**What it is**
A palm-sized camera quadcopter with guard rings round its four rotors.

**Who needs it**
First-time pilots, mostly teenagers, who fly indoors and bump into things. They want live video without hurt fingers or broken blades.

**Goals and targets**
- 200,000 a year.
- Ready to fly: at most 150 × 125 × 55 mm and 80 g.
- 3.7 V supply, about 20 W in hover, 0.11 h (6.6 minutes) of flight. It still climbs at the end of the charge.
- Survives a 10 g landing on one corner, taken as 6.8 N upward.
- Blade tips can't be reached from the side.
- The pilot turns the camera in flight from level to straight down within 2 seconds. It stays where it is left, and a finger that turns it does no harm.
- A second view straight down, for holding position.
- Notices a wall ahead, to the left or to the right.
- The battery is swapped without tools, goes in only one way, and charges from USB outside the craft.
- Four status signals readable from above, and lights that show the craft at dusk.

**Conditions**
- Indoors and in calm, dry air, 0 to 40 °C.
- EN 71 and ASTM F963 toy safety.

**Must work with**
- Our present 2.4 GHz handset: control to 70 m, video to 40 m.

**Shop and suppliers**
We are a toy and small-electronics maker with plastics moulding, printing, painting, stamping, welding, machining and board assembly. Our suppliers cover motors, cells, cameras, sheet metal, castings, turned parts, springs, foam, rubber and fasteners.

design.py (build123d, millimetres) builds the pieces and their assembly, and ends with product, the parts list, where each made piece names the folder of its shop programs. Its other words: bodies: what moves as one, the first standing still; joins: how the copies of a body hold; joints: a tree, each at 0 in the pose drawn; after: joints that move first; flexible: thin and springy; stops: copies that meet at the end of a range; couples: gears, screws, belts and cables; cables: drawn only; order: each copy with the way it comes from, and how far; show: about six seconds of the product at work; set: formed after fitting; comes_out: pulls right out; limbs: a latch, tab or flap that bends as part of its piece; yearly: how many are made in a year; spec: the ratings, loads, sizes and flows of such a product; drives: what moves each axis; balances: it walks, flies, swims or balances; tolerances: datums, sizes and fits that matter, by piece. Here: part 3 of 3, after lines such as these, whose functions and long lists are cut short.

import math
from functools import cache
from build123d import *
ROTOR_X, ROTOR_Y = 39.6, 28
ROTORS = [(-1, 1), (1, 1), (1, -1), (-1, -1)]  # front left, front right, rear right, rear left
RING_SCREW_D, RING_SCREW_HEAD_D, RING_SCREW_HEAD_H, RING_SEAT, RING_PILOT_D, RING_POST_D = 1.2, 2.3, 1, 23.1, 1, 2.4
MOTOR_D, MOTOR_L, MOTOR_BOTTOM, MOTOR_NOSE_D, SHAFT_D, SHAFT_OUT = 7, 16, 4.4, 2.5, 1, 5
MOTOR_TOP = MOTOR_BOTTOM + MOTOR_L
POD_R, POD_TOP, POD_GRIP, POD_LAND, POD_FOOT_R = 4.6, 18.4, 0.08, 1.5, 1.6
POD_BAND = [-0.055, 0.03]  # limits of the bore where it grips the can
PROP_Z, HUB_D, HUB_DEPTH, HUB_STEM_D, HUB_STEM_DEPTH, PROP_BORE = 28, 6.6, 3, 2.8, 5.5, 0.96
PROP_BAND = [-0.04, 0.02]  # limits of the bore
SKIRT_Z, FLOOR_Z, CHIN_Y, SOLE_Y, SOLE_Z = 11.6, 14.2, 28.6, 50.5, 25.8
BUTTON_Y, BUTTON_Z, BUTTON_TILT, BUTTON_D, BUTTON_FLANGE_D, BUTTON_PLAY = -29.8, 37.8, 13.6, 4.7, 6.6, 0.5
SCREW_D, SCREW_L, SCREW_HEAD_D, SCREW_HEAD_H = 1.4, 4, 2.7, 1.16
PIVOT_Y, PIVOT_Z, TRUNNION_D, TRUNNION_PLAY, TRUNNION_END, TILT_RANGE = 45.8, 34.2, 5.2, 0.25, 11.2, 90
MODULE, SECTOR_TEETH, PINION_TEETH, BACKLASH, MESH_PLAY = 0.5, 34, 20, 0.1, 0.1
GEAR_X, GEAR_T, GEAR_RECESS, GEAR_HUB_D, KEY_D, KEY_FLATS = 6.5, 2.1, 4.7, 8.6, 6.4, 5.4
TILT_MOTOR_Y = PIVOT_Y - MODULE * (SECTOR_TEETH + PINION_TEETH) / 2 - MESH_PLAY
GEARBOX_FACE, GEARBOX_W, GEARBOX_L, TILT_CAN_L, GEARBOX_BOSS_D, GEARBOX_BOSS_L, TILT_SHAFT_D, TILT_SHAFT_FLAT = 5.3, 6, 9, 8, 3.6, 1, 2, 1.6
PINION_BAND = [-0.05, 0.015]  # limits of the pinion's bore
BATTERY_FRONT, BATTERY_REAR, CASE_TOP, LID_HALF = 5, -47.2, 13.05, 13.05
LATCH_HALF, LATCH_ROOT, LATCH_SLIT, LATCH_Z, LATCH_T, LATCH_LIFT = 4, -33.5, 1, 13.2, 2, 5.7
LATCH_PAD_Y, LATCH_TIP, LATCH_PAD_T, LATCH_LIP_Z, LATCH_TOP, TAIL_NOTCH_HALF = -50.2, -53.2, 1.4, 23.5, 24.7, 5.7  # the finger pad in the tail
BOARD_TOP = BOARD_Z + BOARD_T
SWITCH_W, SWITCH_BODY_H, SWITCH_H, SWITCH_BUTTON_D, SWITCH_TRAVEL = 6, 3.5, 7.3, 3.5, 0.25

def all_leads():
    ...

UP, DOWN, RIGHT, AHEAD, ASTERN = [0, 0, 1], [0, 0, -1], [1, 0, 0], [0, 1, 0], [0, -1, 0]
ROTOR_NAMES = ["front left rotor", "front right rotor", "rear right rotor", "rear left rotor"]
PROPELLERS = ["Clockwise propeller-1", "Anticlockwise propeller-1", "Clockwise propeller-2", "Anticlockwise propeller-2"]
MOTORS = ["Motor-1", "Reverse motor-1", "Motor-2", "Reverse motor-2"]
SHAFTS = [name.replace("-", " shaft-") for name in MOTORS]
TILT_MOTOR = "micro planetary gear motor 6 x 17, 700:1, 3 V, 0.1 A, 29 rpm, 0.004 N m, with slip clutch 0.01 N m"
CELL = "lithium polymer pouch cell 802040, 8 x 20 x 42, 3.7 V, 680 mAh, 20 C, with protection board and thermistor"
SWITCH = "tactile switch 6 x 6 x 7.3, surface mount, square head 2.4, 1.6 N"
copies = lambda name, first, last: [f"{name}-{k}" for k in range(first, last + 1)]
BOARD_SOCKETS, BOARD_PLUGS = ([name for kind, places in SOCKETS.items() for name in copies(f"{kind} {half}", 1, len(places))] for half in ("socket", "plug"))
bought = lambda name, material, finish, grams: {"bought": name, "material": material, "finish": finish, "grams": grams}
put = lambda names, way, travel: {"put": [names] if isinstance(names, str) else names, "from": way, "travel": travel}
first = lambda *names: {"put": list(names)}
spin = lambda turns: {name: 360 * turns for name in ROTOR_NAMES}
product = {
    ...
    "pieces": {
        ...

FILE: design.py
        "Tilt motor shaft": bought(TILT_MOTOR, "steel", "steel", 0.08),
        "Light strip": {**bought("flexible COB LED strip 1.4 x 0.8 x 118, blue, 3 V, 40 mA", "silicone", "blue plastic", 0.2), "flexible": True},
        "Camera module": bought("CMOS camera module 8 x 8 with lens and ribbon, 2.8 V", "plastic and glass", "black plastic", 0.35),
        "Video board": bought("WiFi video and optical-flow module for two cameras, 3.7 V, 0.3 A", "FR4", "blue plastic", 1.4),
        "Infrared module": bought("infrared obstacle sensor module, three sleeved emitters fired in turn, 38 kHz receiver, serial output, 3 V, 30 mA", "FR4", "black plastic", 0.5),
        "Power switch": bought(SWITCH, "pa6", "black plastic", 0.25),
        "Switch plunger": bought(SWITCH, "pom", "grey plastic", 0.06),
        "Two-pole socket": bought("wire-to-board socket 1.25 mm, 2 poles, upright, 2.5 A", "nylon", "white plastic", 0.05),
        "Two-pole plug": bought("wire-to-board plug 1.25 mm, 2 poles, keyed, 2.5 A", "nylon", "white plastic", 0.03),
        "Light socket": bought("wire-to-board socket 1.5 mm (JST ZH), 2 poles, upright, 1 A", "nylon", "white plastic", 0.06),
        "Light plug": bought("wire-to-board plug 1.5 mm (JST ZH), 2 poles, keyed, 1 A", "nylon", "white plastic", 0.04),
        "Three-pole socket": bought("wire-to-board socket 1.25 mm, 3 poles, upright, 1 A", "nylon", "white plastic", 0.07),
        "Three-pole plug": bought("wire-to-board plug 1.25 mm, 3 poles, keyed, 1 A", "nylon", "white plastic", 0.04),
        "Four-pole socket": bought("wire-to-board socket 1.25 mm, 4 poles, upright, 1 A", "nylon", "white plastic", 0.09),
        "Four-pole plug": bought("wire-to-board plug 1.25 mm, 4 poles, keyed, 1 A", "nylon", "white plastic", 0.05),
        "Five-pole socket": bought("wire-to-board socket 1.25 mm, 5 poles, upright, 1 A", "nylon", "white plastic", 0.11),
        "Five-pole plug": bought("wire-to-board plug 1.25 mm, 5 poles, keyed, 1 A", "nylon", "white plastic", 0.06),
        "Feed socket": bought("power socket, keyed, 2 pins 1 mm at 3 mm, upright, 9 A, 15 A in bursts", "nylon and brass", "white plastic", 0.2),
        "Feed plug": bought("power plug, keyed, 2 sockets 1 mm at 3 mm, 9 A, 15 A in bursts", "nylon and brass", "white plastic", 0.2),
        "Battery plug": bought("battery connector, keyed, 2 pins 1 mm, 9 A, 15 A in bursts", "nylon and brass", "black plastic", 0.25),
        "Battery socket": bought("battery connector, keyed, 2 sockets 1 mm and a thermistor contact, 9 A, 15 A in bursts", "nylon and brass", "black plastic", 0.2),
        "Cell": bought(CELL, "foil pouch, lithium polymer", "silver foil", 13.2),
        "Cell protection": bought(CELL, "circuit board under polyimide tape", "yellow tape", 0.5),
        "Cell tape": bought("double-sided foam tape 14 x 30 x 0.2", "foam", "white foam", 0.03),
        "Screw": {"bought": f"TAPPING {SCREW_D}x{SCREW_L}"},
        "Ring screw": {"bought": f"TAPPING {RING_SCREW_D}x{SCREW_L}"},
    },
    "tolerances": {  # only their grip holds the cans against turning and the propellers and the pinion on their shafts, so these bores are tight at both limits
        "Frame": {"features": [{"at": [sx * ROTOR_X, sy * ROTOR_Y, z], "d": MOTOR_D - POD_GRIP, "size": POD_BAND} for sx, sy in ROTORS for z in (MOTOR_BOTTOM + POD_LAND / 2, POD_TOP - 0.6)]},
        **{name: {"features": [{"at": [0, 0, 1 - HUB_STEM_DEPTH], "size": PROP_BAND}]} for name in ("Clockwise propeller", "Anticlockwise propeller")},
        "Tilt pinion": {"features": [{"at": [0, 0, GEAR_T / 2], "size": PINION_BAND}]},
    },
    "bodies": {
        "airframe": ["Frame-1"],
        **{name: [shaft, propeller] for name, shaft, propeller in zip(ROTOR_NAMES, SHAFTS, PROPELLERS)},
        "camera": ["Camera housing-1", "Camera front-1", "Lens window-1", "Lens bezel-1", "Camera module-1", "Tilt gear-1"],
        "pinion": ["Tilt motor shaft-1", "Tilt pinion-1"],
        "button": ["Switch plunger-1", "Power button-1"],
        "battery": ["Battery case-1", "Battery lid-1", "Cell tape-1", "Cell-1", "Cell protection-1", "Battery socket-1"],
    },
    "joins": [
        *[[motor, "Frame-1", "press"] for motor in MOTORS],  # a slit sleeve that grips at both ends; the cap holds the can down
        *[[f"Motor cap-{k}", "Frame-1", "snap"] for k in range(1, 5)],
        *[[propeller, shaft, "press"] for propeller, shaft in zip(PROPELLERS, SHAFTS)],
        *[[strip, "Frame-1", "clamp"] for strip in copies("Light strip", 1, 4)],  # between the tabs and the seats' fingers
        ["Power button-1", "Switch plunger-1", "press"], ["Feed socket-1", "Flight board-1", "solder"], ["Feed plug-1", "Feed socket-1", "press"],
        ["Icon panel-1", "Upper shell-1", "glue"],
        ["Camera front-1", "Camera housing-1", "glue"], ["Camera module-1", "Camera front-1", "glue"], ["Lens bezel-1", "Camera front-1", "glue"],
        ["Tilt gear-1", "Camera housing-1", "press"], ["Tilt pinion-1", "Tilt motor shaft-1", "press"],
        ["Camera module-2", "Belly cover-1", "glue"],
        ["Light baffle-1", "Flight board-1", "press"], ["Power switch-1", "Flight board-1", "solder"],
        *[[name, "Flight board-1", "solder"] for name in BOARD_SOCKETS],
        *[[*pair, "press"] for pair in zip(BOARD_PLUGS, BOARD_SOCKETS)],  # friction locks that pull out by hand
        ["Cell tape-1", "Battery case-1", "glue"], ["Cell-1", "Cell tape-1", "glue"], ["Cell protection-1", "Cell-1", "solder"],
        ["Battery lid-1", "Battery case-1", "weld"],  # ultrasonic; the lid is moulded with an energy director and drawn as welded
    ],

    "joints": [
        *[{"name": name, "type": "hinge", "on": "airframe", "moves": name, "at": [sx * ROTOR_X, sy * ROTOR_Y, MOTOR_TOP], "axis": [0, 0, sx * sy]} for name, (sx, sy) in zip(ROTOR_NAMES, ROTORS)],
        {"name": "tilt", "type": "hinge", "on": "airframe", "moves": "camera", "at": [0, PIVOT_Y, PIVOT_Z], "axis": [-1, 0, 0], "range": [0, TILT_RANGE]},
        {"name": "pinion", "type": "hinge", "on": "airframe", "moves": "pinion", "at": [GEARBOX_FACE, TILT_MOTOR_Y, PIVOT_Z], "axis": [-1, 0, 0]},
        {"name": "button", "type": "slide", "on": "airframe", "moves": "button", "at": [0, BUTTON_Y, BOARD_TOP + SWITCH_H], "axis": DOWN, "range": [0, SWITCH_TRAVEL]},
        {"name": "battery", "type": "slide", "on": "airframe", "moves": "battery", "at": [0, BATTERY_REAR / 2, CASE_TOP], "axis": ASTERN, "range": [0, 60], "comes_out": True, "after": {"latch": LATCH_LIFT}},
    ],
    "stops": [{"joint": "tilt", "at": 0, "between": ["Camera housing-1", "Nose cover-1"]}, {"joint": "tilt", "at": TILT_RANGE, "between": ["Camera housing-1", "Frame-1"]},
              {"joint": "latch", "at": LATCH_LIFT, "between": ["latch", "Upper shell-1"]}],
    "limbs": [{"name": "latch", "of": "Frame-1", "box": [[-LATCH_HALF - 0.4, LATCH_TIP - 0.4, LATCH_Z - 0.2], [LATCH_HALF + 0.4, LATCH_ROOT, LATCH_TOP + 0.2]],
               "at": [0, LATCH_ROOT, FLOOR_Z + LATCH_T / 2], "axis": [-1, 0, 0], "range": [0, LATCH_LIFT]}],
    "couples": [{"follows": "pinion", "drive": "tilt", "ratio": -SECTOR_TEETH / PINION_TEETH, "between": ["Tilt pinion-1", "Tilt gear-1"]}],
    "drives": [
        *[{"joint": name, "by": [motor, shaft], "rated": 0.00085, "peak": 0.00115, "speed": 41000 * 6} for name, motor, shaft in zip(ROTOR_NAMES, MOTORS, SHAFTS)],
        {"joint": "tilt", "by": ["Tilt motor-1", "Tilt motor shaft-1"], "rated": 0.006, "peak": 0.015, "speed": 60},  # at 1.8 V mean from the H-bridge; the peak is the clutch's
    ],
    "balances": True,
    # Rails: VBAT, 3.7 V from the cell through the battery connector, two 22 AWG leads and the keyed socket J12, 5.5 A in hover and 10.6 A at most;
    #   +3V0, 3.0 V and 0.2 A from the flight board's regulator U5, which the power button SW1 latches on; SW1 carries only that signal.
    # Rotor motors, 2.5 A each at most: plus on VBAT (pin 1), minus on the low-side MOSFETs Q1 to Q4 with flyback diodes, sockets J1 to J4, leads in the wide spokes.
    #   The controller U1 reads the four drains in turn (net STALL): it ramps the start, and cuts all four within 50 ms when a blocked rotor (7 A) shows no back EMF.
    # Light strips, 40 mA each: VBAT through a resistor each (pin 1) and MOSFET Q5, sockets J5 to J8, leads in the webs. Panel LEDs, 7 mA each and 11 on a full cell: VBAT through a resistor into U1.
    # Tilt motor, 0.1 A: H-bridge U6 on VBAT, socket J9. Infrared module: +3V0 and a serial pair, socket J10.
    # Video module, 0.3 A: VBAT through Q6 and a serial pair, socket J11; a ribbon to each camera. Two wire aerials.
    #   Air passes it from the gills to the tail; U1 switches it off after 2 minutes at rest, or when the inertial sensor reads 80 C.
    # Each kind of load has its own plug: 1.25 mm with two poles for the rotors, three for the tilt motor, four for the infrared and five for the video module; 1.5 mm for the lights.
    # The pack is charged outside, by a USB charging lead whose keyed three-pin plug also reads the cell's thermistor.
    # The ribbons are 4.5 wide and are drawn by their thickness
    # The emergency stop is a radio command that turns Q1 to Q4 off; pulling the battery isolates everything. No brakes or encoders.
    "cables": all_leads(),
    "order": [
        first("Frame-1"),
        *[put([motor, shaft], UP, 25) for motor, shaft in zip(MOTORS, SHAFTS)],  # each plug goes ahead, out of the pod's slot and up through the web; the leads are pressed into the spoke
        put(copies("Motor cap", 1, 4), UP, 20),
        put(copies("Light strip", 1, 4), UP, 15),
        put("Video board-1", UP, 30), put(copies("Screw", 13, 14), UP, 30),
        {"group": "belly", "steps": [first("Belly cover-1"), put("Camera module-2", UP, 15), put(["Infrared module-1", "Battery plug-1"], UP, 10)]},
        put("@belly", DOWN, 20), put(copies("Screw", 11, 12), DOWN, 20),
        {"group": "lens", "steps": [first("Camera front-1"), put("Camera module-1", ASTERN, 10), put("Lens window-1", AHEAD, 8), put("Lens bezel-1", AHEAD, 8)]},
        {"group": "head", "steps": [first("Camera housing-1"), put("Tilt gear-1", RIGHT, 10), put("@lens", AHEAD, 12)]},
        # From here the frame stays upright until all covers are on
        put(["Tilt motor-1", "Tilt motor shaft-1"], UP, 15),
        put("@head", UP, 25),  # both ribbons go into the video board now, before the flight board covers it
        put("Tilt pinion-1", RIGHT, 12),  # it slides into mesh along its shaft
        {"group": "board", "steps": [first("Flight board-1"), put(["Power switch-1", "Switch plunger-1"], UP, 10),
                                     put(BOARD_SOCKETS + ["Feed socket-1"], UP, 10), put(["Light baffle-1", "Power button-1"], UP, 12)]},
        put("@board", UP, 25), put(copies("Screw", 1, 4), UP, 25),
        put(BOARD_PLUGS + ["Feed plug-1"], UP, 20),  # each is already crimped to its leads and came in with them
        {"group": "back", "steps": [first("Upper shell-1"), put("Icon panel-1", UP, 8)]},
        put("@back", UP, 30), put("Nose cover-1", UP, 30),
        put(["Right ring cover-1", "Left ring cover-1"], UP, 25),  # they come down over the gates of the shell and the nose cover
        put(copies("Screw", 5, 10) + copies("Ring screw", 1, 4), DOWN, 35),  # turned over once, in a nest that holds the four covers on
        put(PROPELLERS, UP, 12),
        {"group": "pack", "steps": [first("Battery case-1"), put("Cell tape-1", UP, 12), put(["Cell-1", "Cell protection-1"], UP, 12), put("Battery socket-1", UP, 8), put("Battery lid-1", UP, 8)]},
        put("@pack", ASTERN, 64),
    ],
    "show": [
        {"move": {"button": SWITCH_TRAVEL}, "seconds": 0.3}, {"move": {"button": 0}, "light": True, "seconds": 0.3},
        {"move": spin(3), "seconds": 1.2, "steady": True},
        {"move": {**spin(10), "tilt": TILT_RANGE}, "seconds": 1.8, "steady": True},
        {"move": {**spin(17), "tilt": 0}, "seconds": 1.8, "steady": True},
        {"move": spin(19), "seconds": 0.8},
    ],
    "spec": {"size": [136, 113, 47], "grams": 68, "volts": 3.7, "watts": 20, "run_hours": 0.11,
             "loads": [{"on": "Frame-1", "newtons": 6.8, "way": UP, "at": [ROTOR_X, ROTOR_Y, 0]}]},  # a landing at 10 g on one foot
}
